**Background**

Factories, warehouses and halls have large hard floors that must be washed daily, often at night when staff are scarce. They need a driverless floor scrubber that wets the floor, scrubs it and picks the dirty water up again in one pass, while people may still be walking about. We are a small builder of sheet-metal machines. We expect to sell about 300 a year, at a middle price for this class.

**Goals**

- Scrub a path at least 430 mm wide and travel at 0.9 m/s or more.
- Work for two hours on one charge, on 24 V, at an average draw of 660 W.
- Carry at least 30 litres of clean water and take back at least 25 litres before it has to stop.
- Leave no wet trail, in turns as well as on the straight.
- Turn round in a 1.4 m aisle.
- Climb a 10% ramp with its water on board, when not scrubbing.
- Recharge unattended at a dock, or by a plug when the battery is flat.

**Constraints**

- It passes a 900 mm doorway. It is at most 1,150 mm long in any working position, 1,200 mm high when closed, and 165 kg dry.
- It stops within 0.5 m from full speed on a wet floor. Any contact with a person happens only at creep speed, and the machine must stop before it pushes solidly. It must not drive off a step.
- It lives indoors, wet, with floor detergents.
- Cleaning staff change the parts that wear on the floor without tools.
- Moulds for body-sized parts in hardened steel can't be paid back at this volume. Small moulds can.

The designer's answer:

I start with weight. I allow 140 kg dry. The careless case is a refill of 34 litres with 28 litres of dirty water still on board, so 202 kg. On the 10% ramp that needs 202 × 9.81 × 0.0995 = 197 N, plus about 40 N for rolling at 2%: 237 N in all.

## Fitting the scrubbing between the wheels

Two driven wheels at the rear and two castors in front let the machine turn about the middle of its own axle. A single steered drive wheel could turn as tightly, but it needs a steering motor, and all the traction hangs on one wet tyre. With the axle as centre, the corner rollers sweep the largest circle: 615 mm radius, 1,230 mm across.

The brush goes between castors and axle. One disc of 430 mm would meet the brief, but it takes 184 mm more length than two discs side by side, and the machine would pass 1,150 mm. So I use two stock 236 mm brushes, 240 mm apart, whose outer tufts flare to 246 mm. The paths overlap by 6 mm and give 486 mm.

The tanks stand upright across the body, one behind the other. Side by side, 28 kg of water that changes sides, 200 mm across, would move up to 28 × 9.81 × 0.2 / 0.46 = 119 N from one drive wheel to the other during each job. One behind the other, the water only moves back toward the drive axle. The battery lies under them, low between the frame rails, with a steel floor above it that has no open holes over the battery, against leaks.

## Drive

Each wheel is 200 mm in diameter and turns at 95 rpm, which is 0.995 m/s. The gearmotors give 18 N m each, so 2 × 18 / 0.1 = 360 N continuously against the 237 N needed, and 600 N at their 30 N m peak. Their brakes hold 2 N m × 25 = 50 N m per wheel.

The gearmotor shouldn't carry the machine. A 304 stub axle runs in two 6204 bearings in a turned aluminium housing, and plugs into the motor's hollow output. The wheel centre is dished, so the tread lies only 9 mm outside the middle of the outer bearing. Even with the whole 202 kg on two wheels, that bearing sees 991 × 40 / 31 = 1.3 kN, and a side push of half the wheel's load adds 496 × 100 / 31 = 1.6 kN; a 6204 stands about 6.5 kN at rest.

## Following the floor and the turn

The brush deck hangs on two parallel links, 130 mm long, so it stays level. Its weight and a diagonal spring give about 18 kg on the brushes, an estimate still to be weighed. Per brush that is 88 N × 0.6 friction × 0.09 m, about 5 N m against the motor's 6. A self-locking 1,000 N actuator pushes a 66 mm crank: 1,000 × 66 / 130 = 508 N at the deck, which rises 50 mm. The actuator only pushes, so the deck can ride up over a bump.

Behind the axle a curved squeegee with two rubber blades gathers the water. Fixed to the frame it would be simpler. But in a turn of 0.7 m radius its middle, about 335 mm behind the axle, would slide at atan(335/700) = 26° to its facing direction, and the curve would no longer lead water to the suction throat. So it trails from a vertical post and swings 30° each way, enough for turns down to about 0.65 m radius. It uses the deck's lower link twice, with the same pins and spring. A wire rope lifts it, which leaves it free to swing, and it rolls 3° each way to follow the floor.

If an end roller catches, the drives' peak push of 600 N at 326 mm gives 196 N m. Two outer screws in slots, 112 mm apart, take that as 1.75 kN each; one central pivot would have to take the whole twist.

A 38 mm hose leads to the recovery tank, and a 300 W fan draws up to 10 kPa. The lid needs no latch: over the 226 × 100 mm opening the suction holds it down with about 220 N.

## Stopping among people

From 1 m/s a bumper would need far too much stroke, so two safety scanners, front and rear, do that job. At 1.5 m/s² the stop takes 333 mm, plus 50 mm for 50 ms of delay: 383 mm. The floor sensors that look forward meet the floor 570 mm ahead of the castors. Near anything sensed, the machine creeps at 0.1 m/s, which costs time near walls.

For contact at creep speed the lower front cover hangs on a sprung frame that gives 48 mm. From 0.3 m/s the stop would take 0.3² / (2 × 1.5) + 0.3 × 0.05 = 45 mm, which leaves little for the travel before a switch acts. Just after reversing it would fail, as the castors then point forward and stop the bumper after about 17 mm. From 0.1 m/s the stop takes 0.1² / (2 × 1.5) + 0.1 × 0.05, or 8 mm. The bumper's switches, 84 mm below its hinge, act after 3 mm, which is 3 × 208 / 84 = 7 mm at the safety edge. That edge stands out 25 mm, since with 12 an upright leg would meet the fixed cover above the bumper too soon. The corner rollers sit on sprung arms of their own, because a push from the side wouldn't swing the frame.

## Making three hundred a year

Frame and inner walls are laser-cut, bent S235, powder-coated. That needs no tooling, and the slots and holes come with the outline. What hangs near the water is mostly 304. The covers are 4 mm ABS, vacuum formed, routed and painted. Injection moulding would give crisper edges but needs the large moulds we can't pay for; hand-laid glass fibre costs labour on every piece. Forming asks for leaning walls and generous radii, so fixings are small moulded bosses bonded inside. The tanks are rotomoulded HDPE with ribs that stiffen their walls. Wheel centres and squeegee beam are sand-cast A356, machined where they fit. I buy motors, actuators, castors, brushes, fan, pump, battery, scanners and drivers.

Cables run beside the tanks through grommets, between a front bay with the control units and a rear bay with the wheel drivers. The hoses to the water nozzles hang in half circles of 69 mm radius, which close to about 44 mm when the deck lifts.

Assembly goes upward: welded chassis, drives, deck and squeegee yoke, bumper frame, floor plate, tanks between their walls, top plate, side covers, fan, front electronics, roof. What needs service goes in last. The left skirt pulls off to reach the strainer, base cover and bumper to reach pump and valve, and the rear panel comes away for the battery.

## Against the brief

- Path: met, 486 mm. Speed: met, 0.995 m/s.
- Two hours at 24 V: the pack holds 1,536 Wh and 660 W takes 1,320. The 660 W is met on paper and to be tested. I allow 200 W for the brushes, yet 5 N m at 180 rpm is already 94 W each at the shaft. At 70% efficiency, usual for such gearmotors, they would take 269 W and the machine 729. So their control board slows them to about 100 rpm, which takes 105 W at the shafts and at most the same 81 W of losses, 186 W in all and 646 for the machine; the draw and how well they then scrub are to be tested. The pack lasts two hours up to 768 W.
- Water: met, 34 litres clean and 28 recovered. The dirty side can fill first. At the pump's full 1 l/min the clean tank lasts 34 minutes, so a two-hour shift needs refills or a lower flow.
- No wet trail: to be tested, above all in turns tighter than about 0.65 m radius, where the squeegee stands on its stop and slides partly sideways. The blades are about 700 mm wide. Before such turns the computer shuts off the water early enough for the squeegee to dry what is down; how early is to be tested.
- Turning: met, 1,230 mm.
- Ramp: met on torque; grip on a wet ramp is to be tested.
- Charging: by plug, met. For the dock, contacts and switching are there, but the dock itself isn't designed, so this is missed for now. Its arm must reach over the squeegee and the rear bumper asked for below. I must design it and test it with this machine.
- Size: met as drawn. 732 mm wide, 1,080 high, 924 long, and about 1,020 with the squeegee swung fully over. The length is to be checked again with the rear bumper asked for below.
- Mass: 140 kg estimated, to be weighed.
- Stopping: 383 mm calculated, to be tested wet. Creep contact going forward is also to be tested: 7.4 mm to the switches and 8.3 to stop make about 16, of the 25 before a leg meets the fixed cover. Of the castors' 17 mm just after reversing this leaves only about 1. Creep contact is missed on either side of each corner roller, where a leg can meet a fixed cover first: the front safety edge ends 219 mm from the middle, the roller's front lies 6 mm behind the base cover's, and 69 mm of side are bare between the roller and the skirt's edge. How to close these gaps is to be worked out. Creep contact is also missed in reverse, where only sensors protect people, as there is no bumper at the rear. The rear needs a sprung bumper of its own, within the 130 mm of length that are left and within 615 mm of the axle's middle. Whether it can also stay out of sight of the rear scanner and floor sensors, and let the squeegee slide off, is to be checked.
- Steps: sensors fitted, to be tested.
- Wear parts without tools: met for brushes and blades. Magnets hold the brushes, thumb screws the blades, two star knobs the squeegee. Missed for tyres, castors and splash skirts, which need tools. The splash skirts must snap on from below, as a hand can hardly reach screws behind the brushes; what they snap to is to be worked out, and how well they hold is to be tested. Would the buyer let a mechanic change tyres and castors?
- Detergent and wet: to be tested. Cost: not costed. Large moulds: met, none in hardened steel.

I accept some weak spots. The brushes end 123 mm inside the outermost roller, so a strip along walls stays unscrubbed. Only cameras watch the flanks between the scanners. A turn could press a side against someone, so both side skirts carry safety edges, 20 mm deep as the corner rollers stand out 25, and no side swings faster than 0.1 m/s, which costs time in turns. Whether the edges give enough for that stop is to be tested. They end 25 mm ahead of the axle, clear of the swung squeegee. Behind them the sides are bare, so a push there is missed until the rear bumper also reaches round them. If the squeegee caught in reverse at the drives' full peak, the edge of its stop arm would pass yield, so the drivers give at most 18 N m a wheel when they drive backward. Those 360 N, 358 mm off the post, press the stop with 1.5 kN, and the arm sees about 170 MPa where 304 yields at 205.

The model below still lacks the dock, the rear bumper, the snap-on splash skirts and whatever closes the gaps beside the corner rollers. I won't release it until all of that is in.

design.py (build123d, millimetres) builds the pieces and their assembly, and ends with product, the parts list, where each made piece names the folder of its shop programs. Part 1 of 6:

FILE: design.py
"""Driverless floor scrubber: two driven wheels, two castors, a twin-disc brush deck and a trailing squeegee."""
import functools
import math

from build123d import *

# Covers and frame plates share the vehicle's origin: on the floor under the body, the front toward -y, the left side at +x.

SIDES = (1, -1)  # left, right
FAR = 1200  # beyond every piece
THIN, SHEET, PLATE, HEAVY, THICK = 1.52, 1.9, 3.04, 4.76, 6.35  # stock gauges 16, 14 and 11, and 3/16 and 1/4 inch
STRIP_T, STRIP_R = 1.5, 0.5  # round-edged stainless strip for the straps of blades and splash skirts
PITCH = {3: 0.5, 4: 0.7, 5: 0.8, 6: 1, 8: 1.25, 10: 1.5, 12: 1.75}  # ISO 261, coarse
CLEAR = {4: 4.8, 5: 5.8, 6: 7, 8: 9}  # ISO 273 clearance holes
CLINCH = {3: (4.2, 6.3, 1.5), 4: (5.4, 7.9, 2), 5: (6.4, 8.7, 2), 6: (8.7, 11, 4)}  # self-clinching nuts: hole, body, height
X, Y, Z = Vector(1, 0, 0), Vector(0, 1, 0), Vector(0, 0, 1)

# Covers
WALL, EDGE_R, RIM_R, ROOF_R, SEAM = 4, 10, 8, 12, 0.5  # SEAM: each cover stops this short of a joint line
HALF, FRONT, FRONT_HALF, CORNER_Y = 300, -380, 195, -280
REAR, REAR_HALF, REAR_CORNER_Y, REAR_JOINT_Y = 360, 255, 290, 292
HEM_Z, BELT_Z, LEDGE_Z, SLOT_Z, CHIN_Z, SHOULDER_Z, ROOF_Z = 55, 198, 283, 301, 330, 962, 1065
ROOF_RUN = ROOF_Z - SHOULDER_Z  # the roof slopes at 45 degrees
ROOF_HIP_Y, GABLE_LEAN = 235, 7  # the gables over the chamfers lean in for draft
NOSE_Y, NOSE_HALF, NOSE_CORNER, NOSE_DIP_Z, NOSE_FALL = -390, 246, (296, -343), 265, 5
TONGUE = [(122, BELT_Z), (95, 187)]
SKIRT_TUCK, SKIRT_HEEL_Y, BUMPER_R, ROLLER_NOTCH, EDGE_HOLE = 12, 190, 40, (223, 102), 8.5
BUMPER_TUCK, SKIRT_NOTCH_Y = 8, (-234, -222)  # room for the bumper's wings and rollers to pass the skirts when it gives
GROOVE_DEEP, GROOVE_END_Y = 18, 110
POCKET_Y, POCKET_Z, POCKET_DEEP, POCKET_LEAN, POCKET_R = (-204, -114), (208, 264), 10, 6, 5  # in the left side only
SCOOP = [(-20, 860), (165, 860), (250, 792), (255, 570)]  # its rim on the side, y and z
SCOOP_DEEP, SCOOP_LEAN = 30, 40
PROW_FOOT, PROW_TOP, PROW_ROOT = (55, -358, 984), (19, -350, ROOF_Z), 123
GRIP_Z, GRIP_X, GRIP_Y = 1032, 218, (-85, 215)
BAND_Z, BAND_T, BAND_HALF, BAND_HIGH = 805, 3, 276, 110
WING = [(110, 16), (FRONT_HALF, 44), (268, 3)]  # half heights of the band along x
WING_BEVEL, BEVEL_CUTTER = (10, 3), 12.7  # width and depth of the facet under each tip of the band
GUIDE_HALF, GUIDE_HIGH = 232, 14
PANEL_T, PANEL_HALF, PANEL_GAP = 2, 186, 4
EYE_Z, EYE = 753, (80, 18)
BAND_NOTCH = (50, 776)  # clears the depth camera
HATCH_HALF, HATCH_Z, HATCH_DEEP, HATCH_LEAN, HATCH_GAP = 182, 422, 14, 12, 8
HATCH_EDGE_X, HATCH_EDGE_Z, HATCH_R = HATCH_HALF - HATCH_LEAN - 3, (CHIN_Z + 1, HATCH_Z - 16 - HATCH_GAP), 4
SONAR_Z, SENSOR_HOLE = 462, 12.5
WELL_HALF, WELL_Y, WELL_Z, WELL_LEAN = 166, (-196, 200), 1020, 10
LID_HALF, LID_Y, LID_Z, LID_RIM = 180, (-222, 218), 1075, 26
HANDLE_D, HANDLE_X, HANDLE_Y, HANDLE_KNEE_Z, HANDLE_R, HANDLE_THREAD = 20, 243, 333, 1028, 40, 20
HANDLE_BAR = (130, 425, 1040)  # its end; the bar stands behind the console, clear of screen and stop button
HANDLE_SLEEVE, HANDLE_SLEEVE_Z, NUT_CAP = (19.8, 26, 34), 963, (16, 19, 10)  # bore, outside, length; these shut the hood's holes
SCREEN, CONSOLE_Z, BUTTON_X, KEY_DROP, BUTTON_RISE, BUTTON_HOLE = (186, 112, 11), 1012, 140, 28, 24, 22.5  # IEC 60947-5-1 holes
HOSE_ARCH, VENT, VENT_Z, VENT_PITCH, VENT_X = (105, 325), (120, 10), 770, 22, 110
BOSS_D, BOSS_FOOT, BOSS_HIGH, INSERT = 13, 30, 36, (6, 10)  # bonded inside the covers
MAGNET, HATCH_MAGNET, HATCH_TAB = (8, 3), (6, 8), (50, 10)  # brush and hatch pull off by hand
HATCH_BACK = FRONT + HATCH_DEEP + WALL - HATCH_MAGNET[1]
NECK_GAP, WELL_DRAIN_AT, LID_GRIP, LID_GRIP_Y = 2.5, (136, -22), (90, 26), 165
SEAL_GAP, SEAL_SQUEEZE = 6, 2  # between the hood and each tank's neck
CHAMFER_OUT = Vector(CORNER_Y - FRONT, FRONT_HALF - HALF, 0).normalized()

# Front castors, as sold
CASTOR_D = 100  # wheel diameter
CASTOR_W = 32  # tread width
CASTOR_H = 128  # total height, floor to plate top
CASTOR_PL = 100  # plate length
CASTOR_PW = 85  # plate width
CASTOR_PT = 3  # plate thickness
CASTOR_HX = 80  # bolt holes apart, along the plate's length
CASTOR_HY = 60  # bolt holes apart, along its width
CASTOR_HOLE = 9  # bolt hole
CASTOR_OFF = 38  # axle behind the swivel axis
CASTOR_HUB = 44  # hub length, between the fork's legs
CASTOR_AXLE = 10  # axle bolt
CASTOR_T = 2.5  # fork sheet thickness
CASTOR_RACE = 64  # diameter of the swivel bearing
CASTOR_RH = 10  # height of the swivel bearing

# Stop button, as sold
STOP_D = 22  # threaded body in the hole
STOP_COLLAR = 29.5  # collar diameter
STOP_COLLAR_H = 11  # collar height
STOP_HEAD = 40  # mushroom head diameter
STOP_HEAD_H = 19  # head height
STOP_RISE = 39  # head's top above the panel, without a key
STOP_TRAVEL = 5  # travel to the latch
STOP_KEY_D = 0  # lock barrel in the head, 0 for twist release
STOP_PANEL = 2  # panel thickness that it is drawn for
STOP_MAX_PANEL = 5  # thickest panel
STOP_NUT = 29  # fixing ring diameter
STOP_NUT_H = 6  # fixing ring height
STOP_DEEP = 47  # depth behind the panel's front, without solder tabs
STOP_BLOCK_W = 10  # width of one contact block
STOP_BLOCK_L = 38  # length of the contact blocks
STOP_BLOCKS = 2  # contact blocks side by side
STOP_SCREW = 5.5  # head of a terminal screw, turned from behind (0: solder tabs)
STOP_TERM_W = 0  # solder tab's width (0: screw terminals)
STOP_TERM_T = 0  # solder tab's thickness
STOP_TERM_L = 0  # solder tab's length

# Circlip DIN 471, as sold
CIRCLIP_T = 1.2  # ring thickness
CIRCLIP_LUG = 4  # height of the lugs, across the ring
CIRCLIP_B = 2.6  # ring's width opposite the gap
CIRCLIP_HOLE = 2  # plier holes
CIRCLIP_WIDE = 4  # width of a lug, along the ring
CIRCLIP_GROOVE = 19  # groove diameter
CIRCLIP_GAP = 3.6  # gap between the lugs, fitted

# Chassis and inner frame
RAIL_X, RAIL_FLANGE, RAIL_Y, ARCH_Z = 185, 48, (-270, 285), 150
FLOOR_Z, FLOOR_HALF, FLOOR_NOTCH, FLOOR_TAB = 290, 255, (122, 236), (205, 36)
FLOOR_FACE = FLOOR_Z + PLATE
CASTOR_X, CASTOR_Y, CASTOR_Z = 125, -280, CASTOR_H
CASTOR_FACE = CASTOR_Z + HEAVY
APRON_Z, APRON_GAP, CROSS_HOLE_Z = 262, (150, 158), 225  # pump and valve come out through the gap: its half width and sill
CROSS_Y, MID_Y, CROSS_TOP, TRAY_END_Y = -190, 24, 284, 262  # the faces of the cross members that look at the deck
RAIL_WINDOW, RAIL_WINDOW_AT, TIP_AT = (156, 60), (-98, 215), (290, 58)  # TIP_AT: the anti-tip rollers meet the floor at 8 degrees of pitch
OUTRIGGER_Y, OUTRIGGER_Z, OUTRIGGER_LEG, OUTRIGGER_TONGUE = (-225, 20), (152, 256), 44, 32
HEEL_Y, HEEL_HIGH = 262, 36  # a stay behind the wheel backs skirt and side
MASK_POST, SMALL_GROMMET, QUICK_LIP = 25, (8, 12, 15), 13.8
MOUNT_X, MOUNT_FRONT, MOUNT_NOSE = HALF - WALL - BOSS_HIGH, FRONT + HATCH_DEEP + WALL + MASK_POST, NOSE_Y + WALL + BOSS_HIGH  # the faces that carry the covers
HEM_BOSS_Z, SKIRT_BOSS_Z, BASE_BOSS_Z, LOW_BOSS_Z, HIGH_BOSS_Z = 124, 170, 238, 455, 895
NOSE_BOSS_X, NOSE_BOSS_Z = 167, (215, 248)
OUTRIGGER_X, APRON_Y = MOUNT_X - 2, MOUNT_NOSE + 2  # a grommet's rim lies between each of these faces and its bosses
FRONT_WALL_Y, REAR_WALL_Y, WALL_FOOT, WALL_WING = -193, 183, 26, 45  # the bulkheads' outer faces and flanges
HOOD_POST = 75
TOP_FACE = WELL_Z - WALL - HOOD_POST
TOP_Z, TOP_HALF = TOP_FACE - PLATE, 278
SHELF_Y, SHELF_HALF, SHELF_FACE, SHELF_FRONT, SHELF_FOOT_X = -279, 275, 333, (205, -358), 150
MAST_X, MAST_LEG, MAST_ARCH_Z, MAST_WINDOW = 145, 70, 700, (48, 756, 788)
LANE_X, LANE_Z, GROMMET = 228, (345, 660, 760), (30, 36, 42)  # cable lanes beside the tanks; grommet bore, hole and rim
GLAND_D, BRUSH_GLAND, WHEEL_GLAND, WELL_HOSE_X = 20, (105, 262), (178, 308), 240
BOWDEN_AT, STRAINER_HOSE_Y = (174, 274), -228
BRACE_W, BRACE_Z, WING_HOLE = 30, (850, 330), 26
TANK_STOP = (340, 32, 36)  # length, foot, height

# Drive; heights along an axle count outward from the rail's inner face
AXLE_Y, WHEEL_R, TRACK, TYRE_W, TYRE_T = 160, 100, 460, 50, 10
GEARMOTOR = [(88, 62), (80, 125), (70, 155), (50, 170)]  # gearbox, motor, brake, encoder: diameter and far end
PILOT_D, PILOT_DEEP, DRIVE_CIRCLE, HOUSING_FLANGE, HOUSING_D, HOUSING_END = 56, 2, 72, 13, 58, 53
RELEASE_AT, RELEASE_PULL = (47, -135), 20  # the adjuster of the brake's hand release, and its knob's travel
BEARING, SEAL = (20, 47, 14), (25, 40, 7)  # 6204 and DIN 3760
BEARING_SEAT, COLLAR_END, HUB_END, HUB_D, AXLE_IN = 43, 55, 83, 44, -40
WEB_Z, RIM_T, OUTPUT_D = (60, 68), 8, 36
AXLE_KEY, AXLE_KEYS_Z, AXLE_KEY_SEAT = (6, 22), (-24, 69), 6.5  # DIN 6885 A 6 x 6 x 22
KEY_PLAY, PILOT_PLAY, AXLE_THREAD = 0.3, 0.3, 16
CIRCLIP = (CIRCLIP_GROOVE, 1.3)  # DIN 471 groove for 20
TYRE_Z = (TRACK / 2 - TYRE_W / 2 - RAIL_X, TRACK / 2 + TYRE_W / 2 - RAIL_X)
RIM_D = 2 * (WHEEL_R - TYRE_T)
ROLLER_X, ROLLER_Y, ROLLER_Z, ROLLER_D, ROLLER_BORE = 275, -334, (58, 78), 100, 14
POST_D, POST_PLAY = 20, 0.5
SHOULDER_SCREW = (10, 13, 16, 7)  # ISO 7379 10 x 10: shoulder length, thread length, head diameter and height
PIVOT_BUSH, PIVOT_FACE = (10, 12, 4), (SHOULDER_SCREW[0] - HEAVY) / 2  # a bushed plate turns on the middle of that shoulder, between two washers
ROLL_WASHER, PIVOT_WASHER = (10.2, 30, 2.4), (10.5, 20, 2)  # they leave the squeegee 0.44 of end play and the welded, coated bumper frame 1.2

# Sprung bumper frame, which hangs from the rails and carries each corner roller on a sprung arm
BUMPER_HINGE, BUMPER_GIVE, BUMPER_LUG = (-350, 276), 13, 13  # 13 degrees are 48 at the safety edge; the switches act after 7 there, and the stop from 0.1 m/s takes 8
BUMPER_BAR, BUMPER_BAR_Y, BUMPER_Z = 15, NOSE_Y + WALL + 1, (88, 214)  # the bar backs the cover; BUMPER_Z: foot and top of the corner brackets
STAY_X = RAIL_X + HEAVY + PIVOT_FACE
STAY_BACK, STAY_TAIL_Y, STAY_TAIL_Z, STAY_WINDOW = -335, -276, (162, 230), (32, 22)
CORNER_END, CORNER_FRONT, CORNER_MID_Z = 248, -380, sum(BUMPER_Z) / 2
BUMPER_BOSS_X, BUMPER_BOSS_PITCH = 213, 42
ARM_AT, ARM_FOLD, ARM_BOSS, ARM_PLAY = (235, -367), 42, 13, 0.3  # folded, the roller lies 32 further in and 18 further back
ARM_BUSH, ARM_SPACER, ARM_PEG, ARM_SLOT, ARM_SHAFT_TOP = (12, 14, 20, 7, 1), (12.2, 18, 4), (10, 36), 11, 230
ARM_Z = BUMPER_Z[0] - ARM_BUSH[4] - ARM_PLAY - THICK
SPRING_PIN, LEVER_ANGLE = (5, 30, 3.6, 3), 170  # DIN 1469: diameter, length, neck, and the neck's distance from the tip
RETURN_SPRING, RETURN_SPAN = (1.4, 12, 22, 50), 62  # as SPRING, and from pin to pin; 20 N at rest, so that bumper and rollers give at about 15 N
RETURN_ANCHOR, RETURN_Y = (-272, 146), -284  # the pin in the rail, and that in the stay
PROXIMITY, PROXIMITY_GAP, PROXIMITY_LAP = (12, 30), 1, 3  # M12 x 1; the gap to an arm's pin, and how far the stay laps past a switch's axis
BUMPER_SWITCH_AT, ARM_SWITCH_X = (-320, 192), 217
NOSE_LEAD_AT, RAIL_LEAD_AT = (-360, 112), (-305, 262)  # the leads leave the frame close to its hinge

# Lift linkages, alike for deck and squeegee
LIFT, LINK, LINK_RISE, LINK_HALF, LINK_WEB, LINK_END = 50, 130, 45, 28, 19, 13
CRANK, ROPE_ARM = 66, 70
PIN_D, PIN_PLAY, PIN_HEAD, PIN_GROOVE = 10, 0.05, (16, 3), (8, 1.1)  # groove for DIN 6799 size 8
BUSH = (10, 12, 18, 7, 1)  # bore, outside, flange, whole length, the flange's thickness
FORK_HALF, FORK_REACH, FORK_MARGIN = LINK_HALF + 1.4 + PLATE, 25, 20
SPRING = (2.5, 20, 29, 105)  # wire, outside, coils, free length inside the hooks; 75 N lowered, 111 N lifted
ACTUATOR, ACTUATOR_EYE, CLEVIS_REACH = 155, 20, 13  # pin to pin when drawn in
BRUSH_WEAR, BLADE_BEND = 15, 5
CLEVIS_HALF = ACTUATOR_EYE / 2 + 0.3
DROOP = math.degrees(math.asin(LIFT / 2 / LINK))

# Brush deck
BRUSH_X, BRUSH_Y, BRUSH_D, BRUSH_BORE, BRISTLE, BRUSH_TOP = 120, -50, 236, 50, 28, 42
FRINGE_D, FRINGE_TUFT, FRINGE_TUFTS = 246, (1.5, 9), 35  # the outer rows flare, so that the two paths overlap by 6
DECK_Z, DECK_R, DECK_PIVOT_Z = 70, 125, 152
DECK_FACE = DECK_Z + HEAVY
RIM_Z, SPLASH_Z, SPLASH_T, SPLASH_STRAP_Z, SPLASH_GAP, SPLASH_SCREW_X, SPLASH_ANGLES = 44, (3, 68), 3, (48, 66), 1, 25, (-60, 0, 60)
SPLASH_SLEEVE, SPLASH_PLAY = (4.3, 7, 3.5), 0.25  # the skirt slides up on these sleeves as the brushes wear
BRUSH_MOTOR, BRUSH_MOTOR_CIRCLE, BRUSH_PILOT = [(90, 55), (80, 150)], 70, 40
BRUSH_SHAFT, BRUSH_KEY, BRUSH_KEY_SEAT = 14, (5, 16), 4  # DIN 6885 A 5 x 5 x 16
DRIVER_D, DRIVER_T, DRIVER_BOSS, DRIVER_HIGH, STUD_CIRCLE, STUD_D = 104, 8, 30, 26, 80, 12
STUD_HOLE, STUD_SINK, HUB_RECESS = 14, 18, 22
HUB_PILOT = [(32, -22), (BRUSH_BORE - 3, -13), (BRUSH_BORE - 0.5, -2), (BRUSH_BORE - 0.5, 0)]  # centres the brush before its studs meet the hub
NOZZLE_X, NOZZLE_Y = 54, -158  # the water falls on the floor ahead of the discs
NOZZLE_BODY, NOZZLE_RISE, NOZZLE_REACH = 12, 14, 22  # an elbow whose barb looks to the rear

# Squeegee
SWING_Y, SWING, SWING_HUB, SWING_PIVOT_Z = 223, 30, (50, 30), 70
SWING_BUSH, SWING_PLAY, SWING_SPIGOT, SWING_DOUBLER = (20, 23, 30, 16.5, 1.5), 0.3, 18, (80, 64)
STOP_ARM_EDGE, STOP_ARM_Z, STOP_PIN, BUFFER = ((50, -15), (94, 55)), 131.5, (16, 24), (24, 14)
TRAY_UNDER = ARCH_Z - HEAVY
HUB_Z = (SWING_PIVOT_Z - 12, TRAY_UNDER - HEAVY - SWING_BUSH[4] - SWING_PLAY)
SWING_FOOT = HUB_Z[0] - SWING_BUSH[4] - SWING_PLAY
ROLL, ROLL_Z, ROLL_SPAN, ROLL_SLOT = 3, 92, 56, 10.6  # the beam rolls to follow the floor; two screws in slots take what twists it
ROLL_HALF, ROLL_PLATE_Z = 76, (64, 110)
BEAM_HALF, BEAM_TIP_Y, BEAM_Z, BEAM_LIP = 340, 355, (30, 54, 62), 9  # underside, shoulder over the blades, top
BEAM_EDGE = 0.5  # chamfer round the top and the underside
FRONT_SEAT, REAR_SEAT = (620, 457), (540, 493)  # radius and apex of the blades' seats
BLADE_T, BLADE_OVER, BLADE_STRAP_Z, BLADE_NOTCH, BLADE_NOTCHES = 4, 12, (32, 52), (6, 12), 10
FRONT_SCREW_ANGLES, REAR_SCREW_ANGLES = (6, 17, 28), (4, 18, 31)
THUMB_HEAD, SEAT_INSERT = (10, 20, 4, 11.5), 8  # DIN 464 M5: collar, head, its rim, whole height; the insert's length
KNOB_X, KNOB_Y, CARRIER_HALF, SPIGOT_Y, SPIGOT_TOP = 85, 469, 110, 475, 125
HOSE_D, PIPE_WALL, THROAT_D, KNOB_THREAD, SEAT_THREAD = 38, 1.5, 28, 17, 10.5
END_ROLLER_AT, END_ROLLER_D, END_STAND = (326, 374), 80, 13  # the rollers stand beyond beam and blades
TRAILER_AT, TRAILER_EAR, TRAILER_STEM = (262, 478), 18, 70
TRAILER_D, TRAILER_TREAD, TRAILER_HIGH, TRAILER_TRAIL, TRAILER_RACE, TRAILER_PIN = 32, 16, 46, 14, 26, 5  # screwed up, the castors let the blades bend
HOIST_Y, HOIST_Z, HOIST_OUT, ARM_HIGH = 328, 590, 30, 380  # the lift actuator's fixed pin, and how far its rod stands out

# Tanks, suction and water feed
TANK_HALF, TANK_WALL, TANK_R, TANK_RIBS, RIB = 200, 5, 20, (400, 490, 580, 670, 770), (28, 16)
NECK_R, PAD, FOAM_T, FOAM_FITTED, GASKET_W = 40, (30, 100), 10, 6.5, 13
CLEAN_Y, CLEAN_LONG, CLEAN_NECK, CLEAN_TOP = -104, 160, (110, 100), 1040
DIRTY_Y, DIRTY_LONG, DIRTY_NECK, DIRTY_TOP = 75, 198, (270, 144), LID_Z - WALL - FOAM_FITTED
NECK_LIP, NECK_BEAD_Z, NECK_DOME = 22, 978, (14, 10, 2.5)  # a lip and a bead hold the recovery tank's neck against the suction; the dome's height, crown and root
LIP_SKIM = 0.5  # the cut that takes the dome off faces the lip flat
TANK_TOP = TOP_Z - 0.7 * FOAM_T
FAN_AT, FAN_D, FAN_DEEP, FAN_SNOUT, FAN_CIRCLE, FAN_MOUNT = (-85, 835), 145, 135, 90, 172, (15, 15)
INLET_AT, INLET_IN, INLET_R, INLET_OUT, INLET_DROP = (70, 870), 55, 76, 107, 150
HOSE_BOW = [(0, INLET_AT[1] - INLET_DROP), (0, 690), (60, 520), (0, 335)]  # ahead of the inlet pipe, and height: the suction hose's slack for the whole swing
PORT_HOLE, PORT_RIM, PIPE_FLANGE, BASKET_SOCKET = 46, 54, (110, 76), 15
GUTTER_D, GUTTER_LONG, GUTTER_R, FALL, FALL_FOOT = 52, 172, 6, 1.5, 12  # the recovery tank's floor falls to a gutter, which ends at the drain
TANK_REST, TANK_REST_X = (30, 150, 20), -160
DRAIN_X, DRAIN_Z, DRAIN_D, DRAIN_TOP, DRAIN_OFF = 145, FLOOR_FACE + GUTTER_D / 2, 25, 830, 26  # the hose's end is clipped above the highest water
DRAIN_NOTCH, FULL_AT, FULL_D = 46, (-155, 720), 16
CAGE_OFF, CAGE_LONG, BALL_D, BALL_SEAT = 42, 130, 54, (36, 22)  # the seat's bore, and how far it lies under the fan's pipe
FEED_AT, FEED_D, FEED_HOLE, FEED_X, FEED_Z, FOOT_T = (135, -148), 8, 12, 75, 163, 3
WATER_UNITS = {"Feed pump": (-125, -280, 60), "Feed valve": (0, -262, 40)}  # x, y, and length of the body
STRAINER_Y, STRAINER_OUT, STRAINER_BARB, STRAINER_HOLES = -163, 40, 30, (30, 50)  # outside the left rail, behind the skirt
HINGE, HINGE_T, HINGE_BARREL, HINGE_HOLES, HINGE_X = 40, 5, 11, 25, 90

# Electrics
BATTERY, BATTERY_Y, STRAP_X, STRAP_W = (340, 175, 126), 117, 145, 30
STRAP_TOP = ARCH_Z + BATTERY[2] + FOAM_FITTED + PLATE
UNITS = {  # x, z, width, height, depth, and the bulkhead that carries it
    "Main breaker": (-120, 400, 50, 74, 45, FRONT_WALL_Y), "Contactor": (-10, 400, 50, 60, 60, FRONT_WALL_Y), "Fuse block": (125, 400, 100, 70, 40, FRONT_WALL_Y),
    "Safety relay": (-130, 710, 68, 96, 80, FRONT_WALL_Y), "Converter": (0, 710, 100, 64, 35, FRONT_WALL_Y), "Inertial unit": (140, 710, 40, 40, 24, FRONT_WALL_Y),
    "Computer": (0, 845, 200, 110, 60, FRONT_WALL_Y), "Left wheel driver": (178, 540, 70, 118, 36, REAR_WALL_Y), "Right wheel driver": (-178, 540, 70, 118, 36, REAR_WALL_Y),
    "Speaker": (150, 715, 56, 56, 30, REAR_WALL_Y), "Control fuse": (-158, 478, 40, 24, 26, FRONT_WALL_Y), "Charge contactor": (-110, 410, 50, 60, 60, REAR_WALL_Y)}
BOARD, BOARD_Z, BOARD_T, BOARD_EDGE, BOARD_POST = (160, 110), 550, 1.6, 5, 12
PLUGS = {  # x on the cleaning board, and its lower or upper edge
    "supply": (58, -1), "left brush": (30, -1), "right brush": (6, -1), "deck actuator": (-22, -1), "pump": (-46, -1), "valve": (-62, -1),
    "squeegee actuator": (-54, 1), "fan": (-28, 1), "clean level": (-10, 1), "dirty level": (10, 1), "light": (30, 1), "CAN": (52, 1)}
PLUG_EDGE, LIGHT_PLUG = 47, (60, -9)
SUPPLY_POLES, BRANCH_D = 7.2, 8  # the pitch of the cleaning board's XT60, and the 2 x 3 mm2 cable of a 30 A branch
GUARD, GUARD_LANE = (184, 130, 72), 58  # the leads turn at GUARD_LANE, clear of their plugs
LIGHT_BOARD, LIGHT_HOLES = (340, 30), (-120, 0, 120)
SCANNER_Y, SCANNER_BODY, SCANNER_HEAD = -326, (56, 30), (48, 28)
REAR_SCANNER_AT, SCANNER_RISER_Y, SCANNER_FOOT, SCANNER_FOOT_X = (-135, 392), 353, 30, (-165, -137)
PERCH_Y, CAMERA_HOLES = -312, (45, 28)
DEPTH_AT, DEPTH_TILT, BRACKET, BRACKET_SCREW_Z = (-343, 775), 30, (70, 12), 738  # it sees the floor from 460 ahead; BRACKET: width, and reach past the screws
DROP_X, DROP_Y = 210, -369  # a floor sensor looks straight down beside each roller arm
LOOK_AHEAD, LOOK_BACK, LOOK_DIP, LOOK_TOE = (205, -319), (232, 336), 35, 8  # four more meet the floor 570 ahead of the castors and 610 behind the axle; the longest stop is 390
LOOK_BRACKET, LOOK_RISE, LOOK_NOTCH = (30, 26, 12), 19, 24  # width, foot, reach past the sensor; the sensor's height over the foot
EDGE_HALF, EDGE_DEEP, EDGE_LEAD_X = 219, 25, 175  # EDGE_DEEP: a leg meets the edge this far ahead of the fixed base cover
SKIRT_EDGE, SKIRT_EDGE_AT, SKIRT_LEAD_Y = (175, 20), (-40, 82), -190  # half length and depth; it ends clear of the corner roller and of the swung squeegee
REAR_SONAR_X, REAR_CAMERA_Z, SOCKET_AT = 215, 680, (-135, 430)
CONTACT, CONTACT_X, CONTACT_Z, CONTACT_STUDS, TERMINAL_HOLE = (70, 36), 55, 400, 40, 14
SCREEN_HOLES = (150, 70)
BUMPER_THINNING = 0.2  # forming leaves the bumper's front this much thinner than WALL; the safety edge is drawn on that face


# ---------------------------------------------------------------- features

def spot(at, out=Z, across=None):
    """A place whose z points along out."""
    out = Vector(out).normalized()
    return Plane(at, x_dir=across or (X if abs(out.X) < 1e-6 else Z.cross(out)), z_dir=out).location


def grid(xs, ys, zs, out=Z):
    return [spot((x, y, z), out) for x in xs for y in ys for z in zs]


def outward(x, y, z):
    """A place on each side, looking away from the middle."""
    return [spot((s * x, y, z), s * X) for s in SIDES]


def both(half, middle=0):
    return (middle + half, middle - half)


def sunk(places, depth):
    return [place * Pos(0, 0, -depth) for place in places]


def within(places, pattern):
    return [place * one for place in places for one in pattern]


def block(xs, ys, zs, mode=Mode.ADD):
    with Locations((sum(xs) / 2, sum(ys) / 2, sum(zs) / 2)):
        Box(abs(xs[1] - xs[0]), abs(ys[1] - ys[0]), abs(zs[1] - zs[0]), mode=mode)


def rod(d, low, high, places=(Location(),), mode=Mode.ADD):
    with Locations(*sunk(places, -(low + high) / 2)):
        Cylinder(d / 2, abs(high - low), mode=mode)


def holes(places, d, depth):
    rod(d, -depth, 0, places, Mode.SUBTRACT)


def blind_threads(places, d, depth):
    """Tapped holes, with the tap drill's run-out and point."""
    core, floor = d - PITCH[d], depth + 3 * PITCH[d]
    holes(places, d, depth)
    holes(places, core, floor)
    with Locations(*sunk(places, floor + 0.15 * core)):
        Cone(0, core / 2, 0.3 * core, mode=Mode.SUBTRACT)


def outline(plane, points, radius=0):
    """A sketch of one polygon, its corners rounded."""
    turn = sum(a[0] * b[1] - a[1] * b[0] for a, b in zip(points, points[1:] + points[:1]))
    with BuildSketch(plane) as sketch:
        Polygon(*(points if turn > 0 else points[::-1]), align=None)
        if radius:
            fillet(sketch.vertices(), radius)
    return sketch.sketch


def mirrored(half):
    """A whole outline from its right half."""
    return half + [(-u, v) for u, v in reversed(half)]


def across_y(y):
    """The plane at y, sketched in x and z."""
    return Plane.XZ.offset(-y)


def turned(profile, mode=Mode.ADD):
    """Revolves (diameter, z) corners about z."""
    revolve(outline(Plane.XZ, [(d / 2, z) for d, z in profile]), Axis.Z, mode=mode)


def faceted(facets, inside, inset=0, radius=0, twin=True):
    """The solid round a point between planes through three corners each, moved in by inset; twin mirrors them in x."""
    with BuildPart(mode=Mode.PRIVATE) as solid:
        with Locations(inside):
            Box(2 * FAR, 2 * FAR, 2 * FAR)
        for corners in facets:
            for side in SIDES if twin else (1,):
                a, b, c = (Vector(side * x, y, z) for x, y, z in corners)
                normal = (b - a).cross(c - a).normalized()
                normal = normal if normal.dot(a - Vector(inside)) > 0 else -normal
                if side > 0 or abs(normal.X) > 1e-6:
                    split(bisect_by=Plane(a, z_dir=normal).offset(-inset), keep=Keep.BOTTOM)
        if radius:
            fillet(solid.edges(), radius - inset)
    return solid.part


def creases(solid, convex=True, least=20):
    """The sharp outside or inside edges of a solid, from that angle on."""
    normals = {}
    for face in solid.faces():
        for edge in face.edges():
            normals.setdefault(edge, []).append(face.normal_at(edge @ 0.5))
    return [edge for edge, pair in normals.items() if pair[0].get_angle(pair[-1]) > least and solid.is_inside(edge @ 0.5 + (pair[0] - pair[-1]).normalized() * 0.2) != convex]


def level(axis, value):
    """Three corners of a plane square to an axis."""
    return [tuple(value if k == "xyz".index(axis) else float(k == n) for k in range(3)) for n in range(3)]


def dish(half, ys, mouth, floor, lean):
    """The facets of a four-sided pocket or crown whose walls lean in from its mouth to its floor."""
    front, rear = ys
    return [level("z", floor), level("z", mouth + math.copysign(40, mouth - floor)),
            [(half, 0, mouth), (half, 1, mouth), (half - lean, 0, floor)],
            [(0, front, mouth), (1, front, mouth), (0, front + lean, floor)],
            [(0, rear, mouth), (1, rear, mouth), (0, rear - lean, floor)]]


def other_hand(piece):
    with BuildPart() as twin:
        add(piece.mirror(Plane.YZ))
    return twin.part


def bend_radius(t):
    return round(1.3 * t, 1)


def flange(corner, inward, rise, width, leg, t):
    """Bends a leg up from a sheet's edge, with reliefs. corner: the middle of the bend's outer corner line; inward: along the sheet."""
    r = bend_radius(t)
    plane = Plane(corner, inward, inward.cross(rise))
    extrude(outline(plane, [(0, 0), (r + t, 0), (r + t, t), (0, t)]), width / 2, both=True, mode=Mode.SUBTRACT)
    for end in SIDES:
        extrude(outline(plane.offset(end * width / 2), [(-t, 0), (r + 2 * t, 0), (r + 2 * t, t), (-t, t)]), end * 1.5 * t, mode=Mode.SUBTRACT)
    with BuildSketch(plane) as section:
        with Locations((r + t, r + t)):
            Circle(r + t)
            Circle(r, mode=Mode.SUBTRACT)
        Rectangle(r + t, r + t, align=Align.MIN, mode=Mode.INTERSECT)
        with Locations((0, r + t)):
            Rectangle(t, leg - r - t, align=Align.MIN)
    extrude(section.sketch, width / 2, both=True)


def circle_of(count, d, z=0, start=0, out=Z):
    return [Rot(0, 0, start + 360 * k / count) * spot((d / 2, 0, z), out) for k in range(count)]


def flipped(places, depth=0):
    """The same holes from the other side of a wall that deep."""
    return [place * Rot(180, 0, 0) for place in sunk(places, depth)]


def ring(bore, d, low, high):
    with BuildPart() as piece:
        turned([(bore, low), (d, low), (d, high), (bore, high)])
    return piece.part


def hexagon(flats, low, high, mode=Mode.ADD):
    with BuildSketch(Plane.XY.offset(low)) as section:
        RegularPolygon(flats / 2, 6, major_radius=False)
    extrude(section.sketch, high - low, mode=mode)


def slab(wide, long, radius, low, high, at=(0, 0), mode=Mode.ADD, taper=0):
    with BuildSketch(Plane.XY.offset(low)) as section:
        with Locations(at):
            RectangleRounded(wide, long, radius)
    extrude(section.sketch, high - low, taper=taper, mode=mode)


def slots(places, long, wide, depth, mode=Mode.SUBTRACT):
    with BuildSketch(*map(Plane, places)) as section:
        SlotOverall(long, wide)
    extrude(section.sketch, -depth, mode=mode)


# ---------------------------------------------------------------- covers

PLAN = [(FRONT_HALF, FRONT), (HALF, CORNER_Y), (HALF, REAR_CORNER_Y), (REAR_HALF, REAR)]
SONARS = [spot((s * (HALF + FRONT_HALF) / 2, (FRONT + CORNER_Y) / 2, SONAR_Z), (s * CHAMFER_OUT.X, CHAMFER_OUT.Y, 0), Z) for s in SIDES]
HANDLE_ENDS = grid(both(HANDLE_X), [0], [0], -Z)
CONSOLE = spot((0, REAR + SHOULDER_Z - CONSOLE_Z, CONSOLE_Z), Y + Z)
STOP_BUTTON, RELEASE_KNOB, KEY_SWITCH = within([CONSOLE], [Pos(-BUTTON_X, -BUTTON_RISE), Pos(BUTTON_X, -BUTTON_RISE), Pos(BUTTON_X, KEY_DROP)])
PROW = spot((0, (PROW_FOOT[1] + PROW_TOP[1]) / 2, (PROW_FOOT[2] + PROW_TOP[2]) / 2), (0, PROW_FOOT[2] - PROW_TOP[2], PROW_TOP[1] - PROW_FOOT[1]))


def upright(a, b):
    return [(*a, 0), (*b, 0), (*a, 1)]


def scoop_wall(a, b):
    """The middle of one edge of the scoop's rim, the way along it, and the way down its wall."""
    along = Vector(0, b[0] - a[0], b[1] - a[1]).normalized()
    down = along.cross(X) * math.tan(math.radians(SCOOP_LEAN)) - X
    return Vector(HALF, (a[0] + b[0]) / 2, (a[1] + b[1]) / 2), along, down


def side_camera_place(side):
    middle, along, down = scoop_wall(*SCOOP[1:3])
    hand = lambda v: Vector(side * v.X, v.Y, v.Z)
    return spot(hand(middle + down * 0.42 * SCOOP_DEEP), hand(-along.cross(down)), hand(along))


SIDE_CAMERAS = [side_camera_place(s) for s in SIDES]


@functools.cache
def trunk_form(inset):
    """The body's eight-sided trunk, with the hatch recess, and the scoop and groove of its left side."""
    walls = [level("y", FRONT), level("y", REAR), level("z", 0), level("z", FAR), *(upright(a, b) for a, b in zip(PLAN, PLAN[1:]))]
    deepest = scoop_wall(*SCOOP[1:3])[0] - X * SCOOP_DEEP
    scoop = [level("x", HALF + 20), [(HALF, *SCOOP[0]), (HALF, *SCOOP[-1]), deepest],
             *([m, m + along, m + down] for m, along, down in map(scoop_wall, SCOOP, SCOOP[1:]))]
    root = (HALF - GROOVE_DEEP, GROOVE_END_Y - 8, SLOT_Z)
    groove = [level("x", HALF + 20), level("y", NOSE_Y), [(HALF, 0, LEDGE_Z), (HALF, 1, LEDGE_Z), root], [(HALF, 0, CHIN_Z - 2), (HALF, 1, CHIN_Z - 2), root],
              [(HALF, GROOVE_END_Y, LEDGE_Z), (HALF, GROOVE_END_Y + CHIN_Z - LEDGE_Z, CHIN_Z), root]]
    floor = FRONT + HATCH_DEEP
    recess = [level("y", floor), level("y", FRONT - 20), level("z", BELT_Z), upright((HATCH_HALF, FRONT), (HATCH_HALF - HATCH_LEAN, floor)),
              [(0, FRONT, HATCH_Z), (1, FRONT, HATCH_Z), (0, floor, HATCH_Z - HATCH_LEAN)]]
    with BuildPart(mode=Mode.PRIVATE) as trunk:
        add(faceted(walls, (0, 0, BAND_Z), inset, EDGE_R))
        add(faceted(scoop, (HALF, 150, 800), -inset, twin=False), mode=Mode.SUBTRACT)
        add(faceted(groove, (HALF, 0, SLOT_Z), -inset, twin=False), mode=Mode.SUBTRACT)
        add(faceted(recess, (0, FRONT, CHIN_Z), -inset, RIM_R), mode=Mode.SUBTRACT)
        fillet(creases(trunk.part), EDGE_R - inset)
    return trunk.part


@functools.cache
def left_form(inset):
    """The trunk with the pocket over the left skirt."""
    (front, rear), (low, high), floor = POCKET_Y, POCKET_Z, HALF - POCKET_DEEP
    pocket = [level("x", floor), level("x", HALF + 20), upright((HALF, front), (floor, front + POCKET_LEAN)), upright((HALF, rear), (floor, rear - POCKET_LEAN)),
              *([(HALF, 0, z), (HALF, 1, z), (floor, 0, z + lean)] for z, lean in ((low, 2 * POCKET_LEAN), (high, -POCKET_LEAN)))]
    with BuildPart(mode=Mode.PRIVATE) as form:
        add(trunk_form(inset))
        add(faceted(pocket, (HALF, (front + rear) / 2, (low + high) / 2), -inset, WALL, twin=False), mode=Mode.SUBTRACT)
        flank = form.faces().filter_by(Plane.YZ).sort_by(Axis.X)[-1]
        fillet(flank.inner_wires().sort_by(Axis.Z)[0].edges(), POCKET_R - inset)
    return form.part


@functools.cache
def hood_form(inset):
    """The hipped roof with its prow, the finger grips, and the well under the lid."""
    side_top, front_top, rear_top = HALF - ROOF_RUN, FRONT + ROOF_RUN, REAR - ROOF_RUN
    eaves = [(x, y, SHOULDER_Z) for x, y in PLAN]
    gable_top = Vector(FRONT_HALF, FRONT, ROOF_Z) - CHAMFER_OUT * GABLE_LEAN
    roof = [level("z", ROOF_Z), level("z", SHOULDER_Z - 40), [(0, FRONT, SHOULDER_Z), eaves[0], (0, front_top, ROOF_Z)], [*eaves[:2], gable_top],
            [*eaves[1:3], (side_top, 0, ROOF_Z)], [*eaves[2:], (side_top, ROOF_HIP_Y, ROOF_Z)], [(0, REAR, SHOULDER_Z), eaves[3], (0, rear_top, ROOF_Z)]]
    prow = [level("z", ROOF_Z), level("z", SHOULDER_Z), level("y", front_top + 25), [PROW_FOOT, PROW_TOP, (0, *PROW_TOP[1:])], [PROW_FOOT, PROW_TOP, (PROW_ROOT, front_top, ROOF_Z)]]
    grip = [level("z", GRIP_Z), level("z", LID_Z + 20), level("x", HALF), [(GRIP_X, 0, GRIP_Z), (GRIP_X, 1, GRIP_Z), (GRIP_X - 3, 0, ROOF_Z)],
            *([(0, y, GRIP_Z), (1, y, GRIP_Z), (0, y + math.copysign(30, y), ROOF_Z)] for y in GRIP_Y)]
    with BuildPart(mode=Mode.PRIVATE) as hood:
        add(faceted(roof, (0, 0, GRIP_Z), inset, ROOF_R))
        add(faceted(prow, (0, front_top, GRIP_Z), inset, EDGE_R - 1))
        notch = faceted(grip, (HALF - 20, 0, ROOF_Z), -inset, WALL, twin=False)
        add([notch, notch.mirror(Plane.YZ)], mode=Mode.SUBTRACT)
        add(faceted(dish(WELL_HALF, WELL_Y, ROOF_Z, WELL_Z, WELL_LEAN), (0, 0, ROOF_Z), -inset, EDGE_R), mode=Mode.SUBTRACT)
        fillet(hood.faces().filter_by(Plane.XY).sort_by(Axis.Z)[-1].inner_wires()[0].edges(), EDGE_R - inset)
        fillet(creases(hood.part, least=1), RIM_R - inset)
        fillet(creases(hood.part, False, 1), 2 + inset)
    return hood.part


@functools.cache
def lid_form(inset):
    crown = dish(LID_HALF - LID_RIM, (LID_Y[0] + LID_RIM, LID_Y[1] - LID_RIM), ROOF_Z + WALL, LID_Z, 10)
    with BuildPart(mode=Mode.PRIVATE) as lid:
        add(faceted(crown, (0, 0, ROOF_Z), inset, EDGE_R))
        block(both(HALF), both(REAR), (WELL_Z, ROOF_Z + WALL - inset))
    return lid.part


@functools.cache
def nose_form(inset):
    """The silver base ahead of the sides, its corners dipped."""
    x, y = NOSE_CORNER
    brow = SLOT_Z - NOSE_FALL
    return faceted([level("y", NOSE_Y), level("y", CORNER_Y + 40), level("z", BELT_Z - 80), upright((HALF, CORNER_Y), NOSE_CORNER), upright(NOSE_CORNER, (NOSE_HALF, NOSE_Y)),
                    [(0, CORNER_Y, SLOT_Z), (1, CORNER_Y, SLOT_Z), (0, NOSE_Y, brow)],
                    [(HALF, CORNER_Y, LEDGE_Z), (HALF - GROOVE_DEEP, CORNER_Y, SLOT_Z), (x, y, NOSE_DIP_Z)],
                    [(x, y, NOSE_DIP_Z + 8), (NOSE_HALF, NOSE_Y, NOSE_DIP_Z + 3), (FRONT_HALF, NOSE_Y, brow)]], (0, y, BELT_Z), inset, EDGE_R)


@functools.cache
def bumper_form(inset):
    wing = upright(*((x - BUMPER_TUCK, y) for x, y in ((HALF, CORNER_Y), NOSE_CORNER)))
    walls = [level("y", NOSE_Y), level("y", 0), level("z", -BELT_Z), level("z", 2 * BELT_Z), wing, upright(NOSE_CORNER, (NOSE_HALF, NOSE_Y))]
    return faceted(walls, (0, CORNER_Y, BELT_Z), inset, BUMPER_R)


@functools.cache
def skirt_form(inset):
    """A side skirt, tucked in along its hem and its raked heel."""
    face, edge = HALF, HALF - SKIRT_TUCK
    return faceted([level("x", face), level("x", face - 50), level("y", NOSE_Y), level("z", CHIN_Z), [(edge, 0, HEM_Z), (edge, 1, HEM_Z), (face, 0, HEM_Z + 6)],
                    [(edge, SKIRT_HEEL_Y, HEM_Z), (edge, REAR_CORNER_Y, BELT_Z), (face, REAR_CORNER_Y - 8, BELT_Z)]], (edge, 0, BELT_Z), inset, EDGE_R, twin=False)


def skin(form, xs=both(FAR), ys=both(FAR), zs=both(FAR)):
    """The wall of a form, trimmed to a box."""
    add(form(0))
    block(xs, ys, zs, Mode.INTERSECT)
    add(form(WALL), mode=Mode.SUBTRACT)


def wing_window():
    return outline(across_y(FRONT), mirrored([(x, BAND_Z - h) for x, h in WING] + [(x, BAND_Z + h) for x, h in reversed(WING)]), 4)


def wing_bevel(side):
    """The middle of the facet under one tip of the band, and its length."""
    (root_x, root), (tip_x, tip) = WING[1:]
    (wide, deep), out = WING_BEVEL, Vector(side * CHAMFER_OUT.X, CHAMFER_OUT.Y)
    edge = Vector(side * (tip_x - root_x), (tip_x - root_x) * (CORNER_Y - FRONT) / (HALF - FRONT_HALF), root - tip)
    up = out.cross(edge).normalized() * side
    middle = Vector(side * root_x, FRONT, BAND_Z - root) + (edge - up * wide - out * deep) / 2
    return spot(middle, out * wide + up * deep, edge) * Pos(-BEVEL_CUTTER / 2, 0), edge.length


def eye_window(y):
    with BuildSketch(across_y(y), mode=Mode.PRIVATE) as window:
        with Locations((0, EYE_Z)):
            SlotOverall(*EYE)
    return window.sketch


def hatch_window():
    return outline(across_y(FRONT), mirrored([(HATCH_HALF - 50, CHIN_Z + 12), (HATCH_HALF - 50, HATCH_Z - 26), (HATCH_HALF - 18, HATCH_Z - 26), (HATCH_HALF - 18, HATCH_Z - 16)]), 4)


def hose_arch():
    return outline(across_y(REAR), mirrored([(HOSE_ARCH[0] + 60, BELT_Z - 30), HOSE_ARCH]), 15)


def scanner_window():
    """Passes the rear scanner with its bracket and leads."""
    wide, high = SCANNER_BODY
    half = [(wide / 2 + 20, FLOOR_Z), (wide / 2 + 20, SHELF_FACE + 11), (wide / 2 + 4, SHELF_FACE + 11), (wide / 2 + 4, SHELF_FACE + high + 20)]
    return outline(across_y(REAR), [(REAR_SCANNER_AT[0] + x, z) for x, z in mirrored(half)], 4)


def skirt_notch():
    top, foot = SKIRT_NOTCH_Y
    return outline(Plane.YZ.offset(HALF), [(CORNER_Y - 12, HEM_Z - 12), (CORNER_Y - 12, ROLLER_NOTCH[1]), (top, ROLLER_NOTCH[1]), (foot, HEM_Z - 12)], 6)


def rear_vents():
    with BuildSketch(across_y(REAR), mode=Mode.PRIVATE) as vents:
        with Locations((0, VENT_Z)):
            with GridLocations(2 * VENT_X, VENT_PITCH, 2, 5):
                SlotOverall(*VENT)
    return vents.sketch


def tongue_scrap():
    """What is trimmed off the base cover's lower edge."""
    return outline(across_y(NOSE_Y), mirrored([(HALF + 20, BELT_Z - 40), (HALF + 20, BELT_Z + SEAM), *((x, z + SEAM) for x, z in TONGUE)]), 12)


def tongue_notch():
    (x0, z0), (x1, z1) = TONGUE
    return outline(across_y(NOSE_Y), mirrored([(x1, z1 - SEAM), (3 * x0 - 2 * x1, 3 * z0 - 2 * z1 - SEAM)]), 4)


def neck_openings(z, gap):
    """Round the two tanks' necks."""
    with BuildSketch(Plane.XY.offset(z), mode=Mode.PRIVATE) as openings:
        for y, (wide, long) in ((CLEAN_Y, CLEAN_NECK), (DIRTY_Y, DIRTY_NECK)):
            with Locations((0, y)):
                RectangleRounded(wide + 2 * gap, long + 2 * gap, NECK_R + gap)
    return openings.sketch


def drain_slot():
    return outline(across_y(REAR), [(x, z) for x, z in zip((DRAIN_X - 19, DRAIN_X + 19, DRAIN_X + 19, DRAIN_X - 19), (DRAIN_Z - 5, DRAIN_Z - 5, DRAIN_Z + 85, DRAIN_Z + 85))], 15)


def make_front_mask():
    with BuildPart() as mask:
        skin(trunk_form, ys=(-FAR, CORNER_Y - SEAM), zs=(CHIN_Z, SHOULDER_Z - SEAM))
        for window in (wing_window(), eye_window(FRONT), hatch_window()):
            extrude(window, CORNER_Y - FRONT, Y, mode=Mode.SUBTRACT)
        holes(SONARS, SENSOR_HOLE, WALL)
        for place, long in map(wing_bevel, SIDES):
            slots([place], long + BEVEL_CUTTER, BEVEL_CUTTER, -2 * WALL)
        holes(HATCH_MAGNETS, HATCH_MAGNET[0] + 0.2, WALL)
        holes(MASK_SCREWS, CLEAR[6], WALL)
    return mask.part


def side_cover(form):
    with BuildPart() as side:
        skin(form, (0, FAR), (CORNER_Y + SEAM, REAR_JOINT_Y - SEAM), (BELT_Z + SEAM, SHOULDER_Z - SEAM))
        holes(SIDE_CAMERAS[:1], SENSOR_HOLE, WALL)
    return side.part


def make_left_side():
    return side_cover(left_form)


def make_right_side():
    return other_hand(side_cover(trunk_form))


def make_rear_panel():
    with BuildPart() as panel:
        skin(trunk_form, ys=(REAR_JOINT_Y + SEAM, FAR), zs=(BELT_Z + SEAM, SHOULDER_Z - SEAM))
        for window in (hose_arch(), scanner_window(), drain_slot(), rear_vents()):
            extrude(window, WALL, -Y, mode=Mode.SUBTRACT)
        for places, d in REAR_PANEL_HOLES:
            holes(places, d, WALL)
    return panel.part


def make_hood():
    with BuildPart() as hood:
        skin(hood_form, zs=(SHOULDER_Z + SEAM, FAR))
        extrude(neck_openings(WELL_Z, SEAL_GAP), -WALL, mode=Mode.SUBTRACT)
        for places, d, depth in HOOD_HOLES:
            holes(places, d, depth)
    return hood.part


def lid_grip():
    with BuildSketch(Plane.XY.offset(LID_Z), mode=Mode.PRIVATE) as grip:
        with Locations((0, LID_GRIP_Y)):
            SlotOverall(*LID_GRIP)
    return grip.sketch


def make_lid():
    with BuildPart() as lid:
        skin(lid_form, both(LID_HALF), LID_Y, (ROOF_Z, FAR))
        extrude(lid_grip(), ROOF_Z - LID_Z, mode=Mode.SUBTRACT)
        holes(LID_HINGE_HOLES, CLEAR[4], WALL)
    return lid.part


def make_base_cover():
    with BuildPart() as cover:
        skin(nose_form, ys=(-FAR, CORNER_Y - SEAM), zs=(BELT_Z - 20, FAR))
        extrude(tongue_scrap(), CORNER_Y - NOSE_Y, Y, mode=Mode.SUBTRACT)
    return cover.part


def make_bumper():
    with BuildPart() as bumper:
        skin(bumper_form, ys=(-FAR, CORNER_Y - SEAM), zs=(HEM_Z, BELT_Z - SEAM))
        extrude(tongue_notch(), CORNER_Y - NOSE_Y, Y, mode=Mode.SUBTRACT)
        for s in SIDES:
            block((s * ROLLER_NOTCH[0], s * FAR), both(FAR), (0, ROLLER_NOTCH[1]), Mode.SUBTRACT)
        holes([EDGE_LEAD], EDGE_HOLE, WALL)
    return bumper.part


@functools.cache
def make_left_skirt():
    with BuildPart() as skirt:
        skin(skirt_form, (HALF - SKIRT_TUCK, FAR), (CORNER_Y + SEAM, FAR), (0, BELT_Z - SEAM))
        extrude(skirt_notch(), SKIRT_TUCK, -X, mode=Mode.SUBTRACT)
        holes(SKIRT_LEADS[:1], EDGE_HOLE, WALL)
    return skirt.part


def make_right_skirt():
    return other_hand(make_left_skirt())

def make_front_panel():
    with BuildPart() as panel:
        (waist_x, waist), (tip_x, tip) = WING[:2]
        drop = waist + (tip - waist) * (PANEL_HALF - waist_x) / (tip_x - waist_x)
        top = BAND_Z - PANEL_GAP
        extrude(outline(across_y(FRONT), mirrored([(PANEL_HALF, HATCH_Z + 2), (PANEL_HALF, top - drop), (waist_x, top - waist)]), 3), PANEL_T)
        extrude(eye_window(FRONT), PANEL_T, mode=Mode.SUBTRACT)
    return panel.part


def wrapped_strip(inset, half, high, radius):
    """A strip that follows the front and both chamfers, its outer face inset behind theirs."""
    def face_line(depth):
        knee = Vector(FRONT_HALF - depth * math.tan(math.radians(CHAMFER_OUT.get_angle(-Y) / 2)), FRONT + depth)
        tip = Vector(half, FRONT + (half - FRONT_HALF) * (CORNER_Y - FRONT) / (HALF - FRONT_HALF)) - CHAMFER_OUT * depth
        return [(-tip.X, tip.Y), (-knee.X, knee.Y), (knee.X, knee.Y), (tip.X, tip.Y)]

    with BuildSketch(Plane.XY.offset(BAND_Z)) as section:
        Polygon(*face_line(inset), *face_line(inset + BAND_T)[::-1], align=None)
        fillet(section.vertices().group_by(Axis.Y)[1], radius)
        fillet(section.vertices().group_by(Axis.Y)[0], radius + BAND_T)
    extrude(section.sketch, high / 2, both=True)


def make_wing_band():
    with BuildPart() as band:
        wrapped_strip(WALL, BAND_HALF, BAND_HIGH, 10)
        block(both(LIGHT_BOARD[0] / 2), both(20, FRONT), both(3, BAND_Z), Mode.SUBTRACT)  # lets the light into the guide
        block(both(BAND_NOTCH[0]), both(20, FRONT), (0, BAND_NOTCH[1]), Mode.SUBTRACT)
    return band.part


def make_light_guide():
    with BuildPart() as guide:
        wrapped_strip(WALL - BAND_T, GUIDE_HALF, GUIDE_HIGH, 10 + BAND_T)
    return guide.part


def make_camera_window():
    with BuildPart() as window:
        with BuildSketch():
            SlotOverall(EYE[0] - 0.2, EYE[1] - 0.2)
        extrude(amount=WALL + PANEL_T)
    return window.part


def make_prow_window():
    with BuildPart() as window:
        rise = (PROW_TOP[2] - PROW_FOOT[2]) / 2
        extrude(outline(Plane.XY, mirrored([(PROW_FOOT[0] - 7, 4 - rise), (PROW_TOP[0] - 1, rise - 8)]), 3), PANEL_T)
    return window.part


def make_hatch():
    with BuildPart() as hatch:
        extrude(outline(across_y(HATCH_BACK), mirrored([(HATCH_EDGE_X, z) for z in HATCH_EDGE_Z]), HATCH_R), SHEET)
        flange((0, HATCH_BACK, HATCH_EDGE_Z[1]), -Z, -Y, *HATCH_TAB, SHEET)
    return hatch.part


def make_cover_boss():
    with BuildPart() as boss:
        turned([(8, 0), (BOSS_FOOT, 0), (BOSS_FOOT - 0.2, 3), (BOSS_D + 3.4, 3), (BOSS_D + 1.2, 4.2), (BOSS_D, BOSS_HIGH), (INSERT[0] + 0.14, BOSS_HIGH), (INSERT[0] - 0.06, BOSS_HIGH - INSERT[1])])
    return boss.part


def make_boss_insert():
    return ring(5, INSERT[0], -INSERT[1], 0)


def handle_corners():
    half = [(HANDLE_X, HANDLE_Y, TOP_FACE), (HANDLE_X, HANDLE_Y, HANDLE_KNEE_Z), HANDLE_BAR]
    return [Vector(s * x, y - HANDLE_Y, z - TOP_FACE) for s in SIDES for x, y, z in half[::s]]


def make_handle():
    with BuildPart() as handle:
        corners = handle_corners()
        with BuildLine():
            FilletPolyline(*corners, radius=HANDLE_R)
        with BuildSketch(Plane(corners[0])):
            Circle(HANDLE_D / 2)
        sweep()
        blind_threads(HANDLE_ENDS, 8, HANDLE_THREAD)
    return handle.part


def make_handle_sleeve():
    return make_washer(*HANDLE_SLEEVE)


def make_nut_cap():
    bore, d, high = NUT_CAP
    with BuildPart() as cap:
        turned([(bore, 0), (d, 0), (d, high), (0, high), (0, high - 1.5), (bore, high - 1.5)])
    return cap.part


def hinge_pad(t, hole):
    with BuildPart() as pad:
        slab(15, HINGE, 2, -t, 0)
        holes(grid([0], both(HINGE_HOLES / 2), [0]), hole, t)
    return pad.part


def make_hinge_packer():
    return hinge_pad(WALL, CLEAR[4])


def make_hinge_backing_plate():
    return hinge_pad(HEAVY, 4)


# ---------------------------------------------------------------- units from their data sheets

def make_castor_plate():
    with BuildPart() as plate:
        with Locations((0, 0, -CASTOR_PT / 2)):
            Box(CASTOR_PL, CASTOR_PW, CASTOR_PT)
        fillet(plate.edges().filter_by(Axis.Z), 2.5 * CASTOR_PT)
        with GridLocations(CASTOR_HX, CASTOR_HY, 2, 2):
            Hole(CASTOR_HOLE / 2)
        with Locations((0, 0, -CASTOR_PT)):  # upper ball race
            Cone(0.36 * CASTOR_RACE, 0.46 * CASTOR_RACE, 0.45 * CASTOR_RH, rotation=(180, 0, 0), align=(Align.CENTER, Align.CENTER, Align.MIN))
        floor = CASTOR_PT + CASTOR_RH + CASTOR_T
        with Locations((0, 0, -floor / 2 - 0.2)):  # king pin, riveted under the fork
            Cylinder(CASTOR_AXLE / 2 + 1, floor + 0.4 - CASTOR_PT)
        with Locations((0, 0, -floor - 0.2)):
            Cone(0.8 * CASTOR_AXLE + 1, 0.6 * CASTOR_AXLE, 0.3 * CASTOR_AXLE, rotation=(180, 0, 0), align=(Align.CENTER, Align.CENTER, Align.MIN))
        Cylinder(0.8 * CASTOR_AXLE, CASTOR_PT, mode=Mode.SUBTRACT)  # the pin's head lies sunk in the plate
    return plate.part
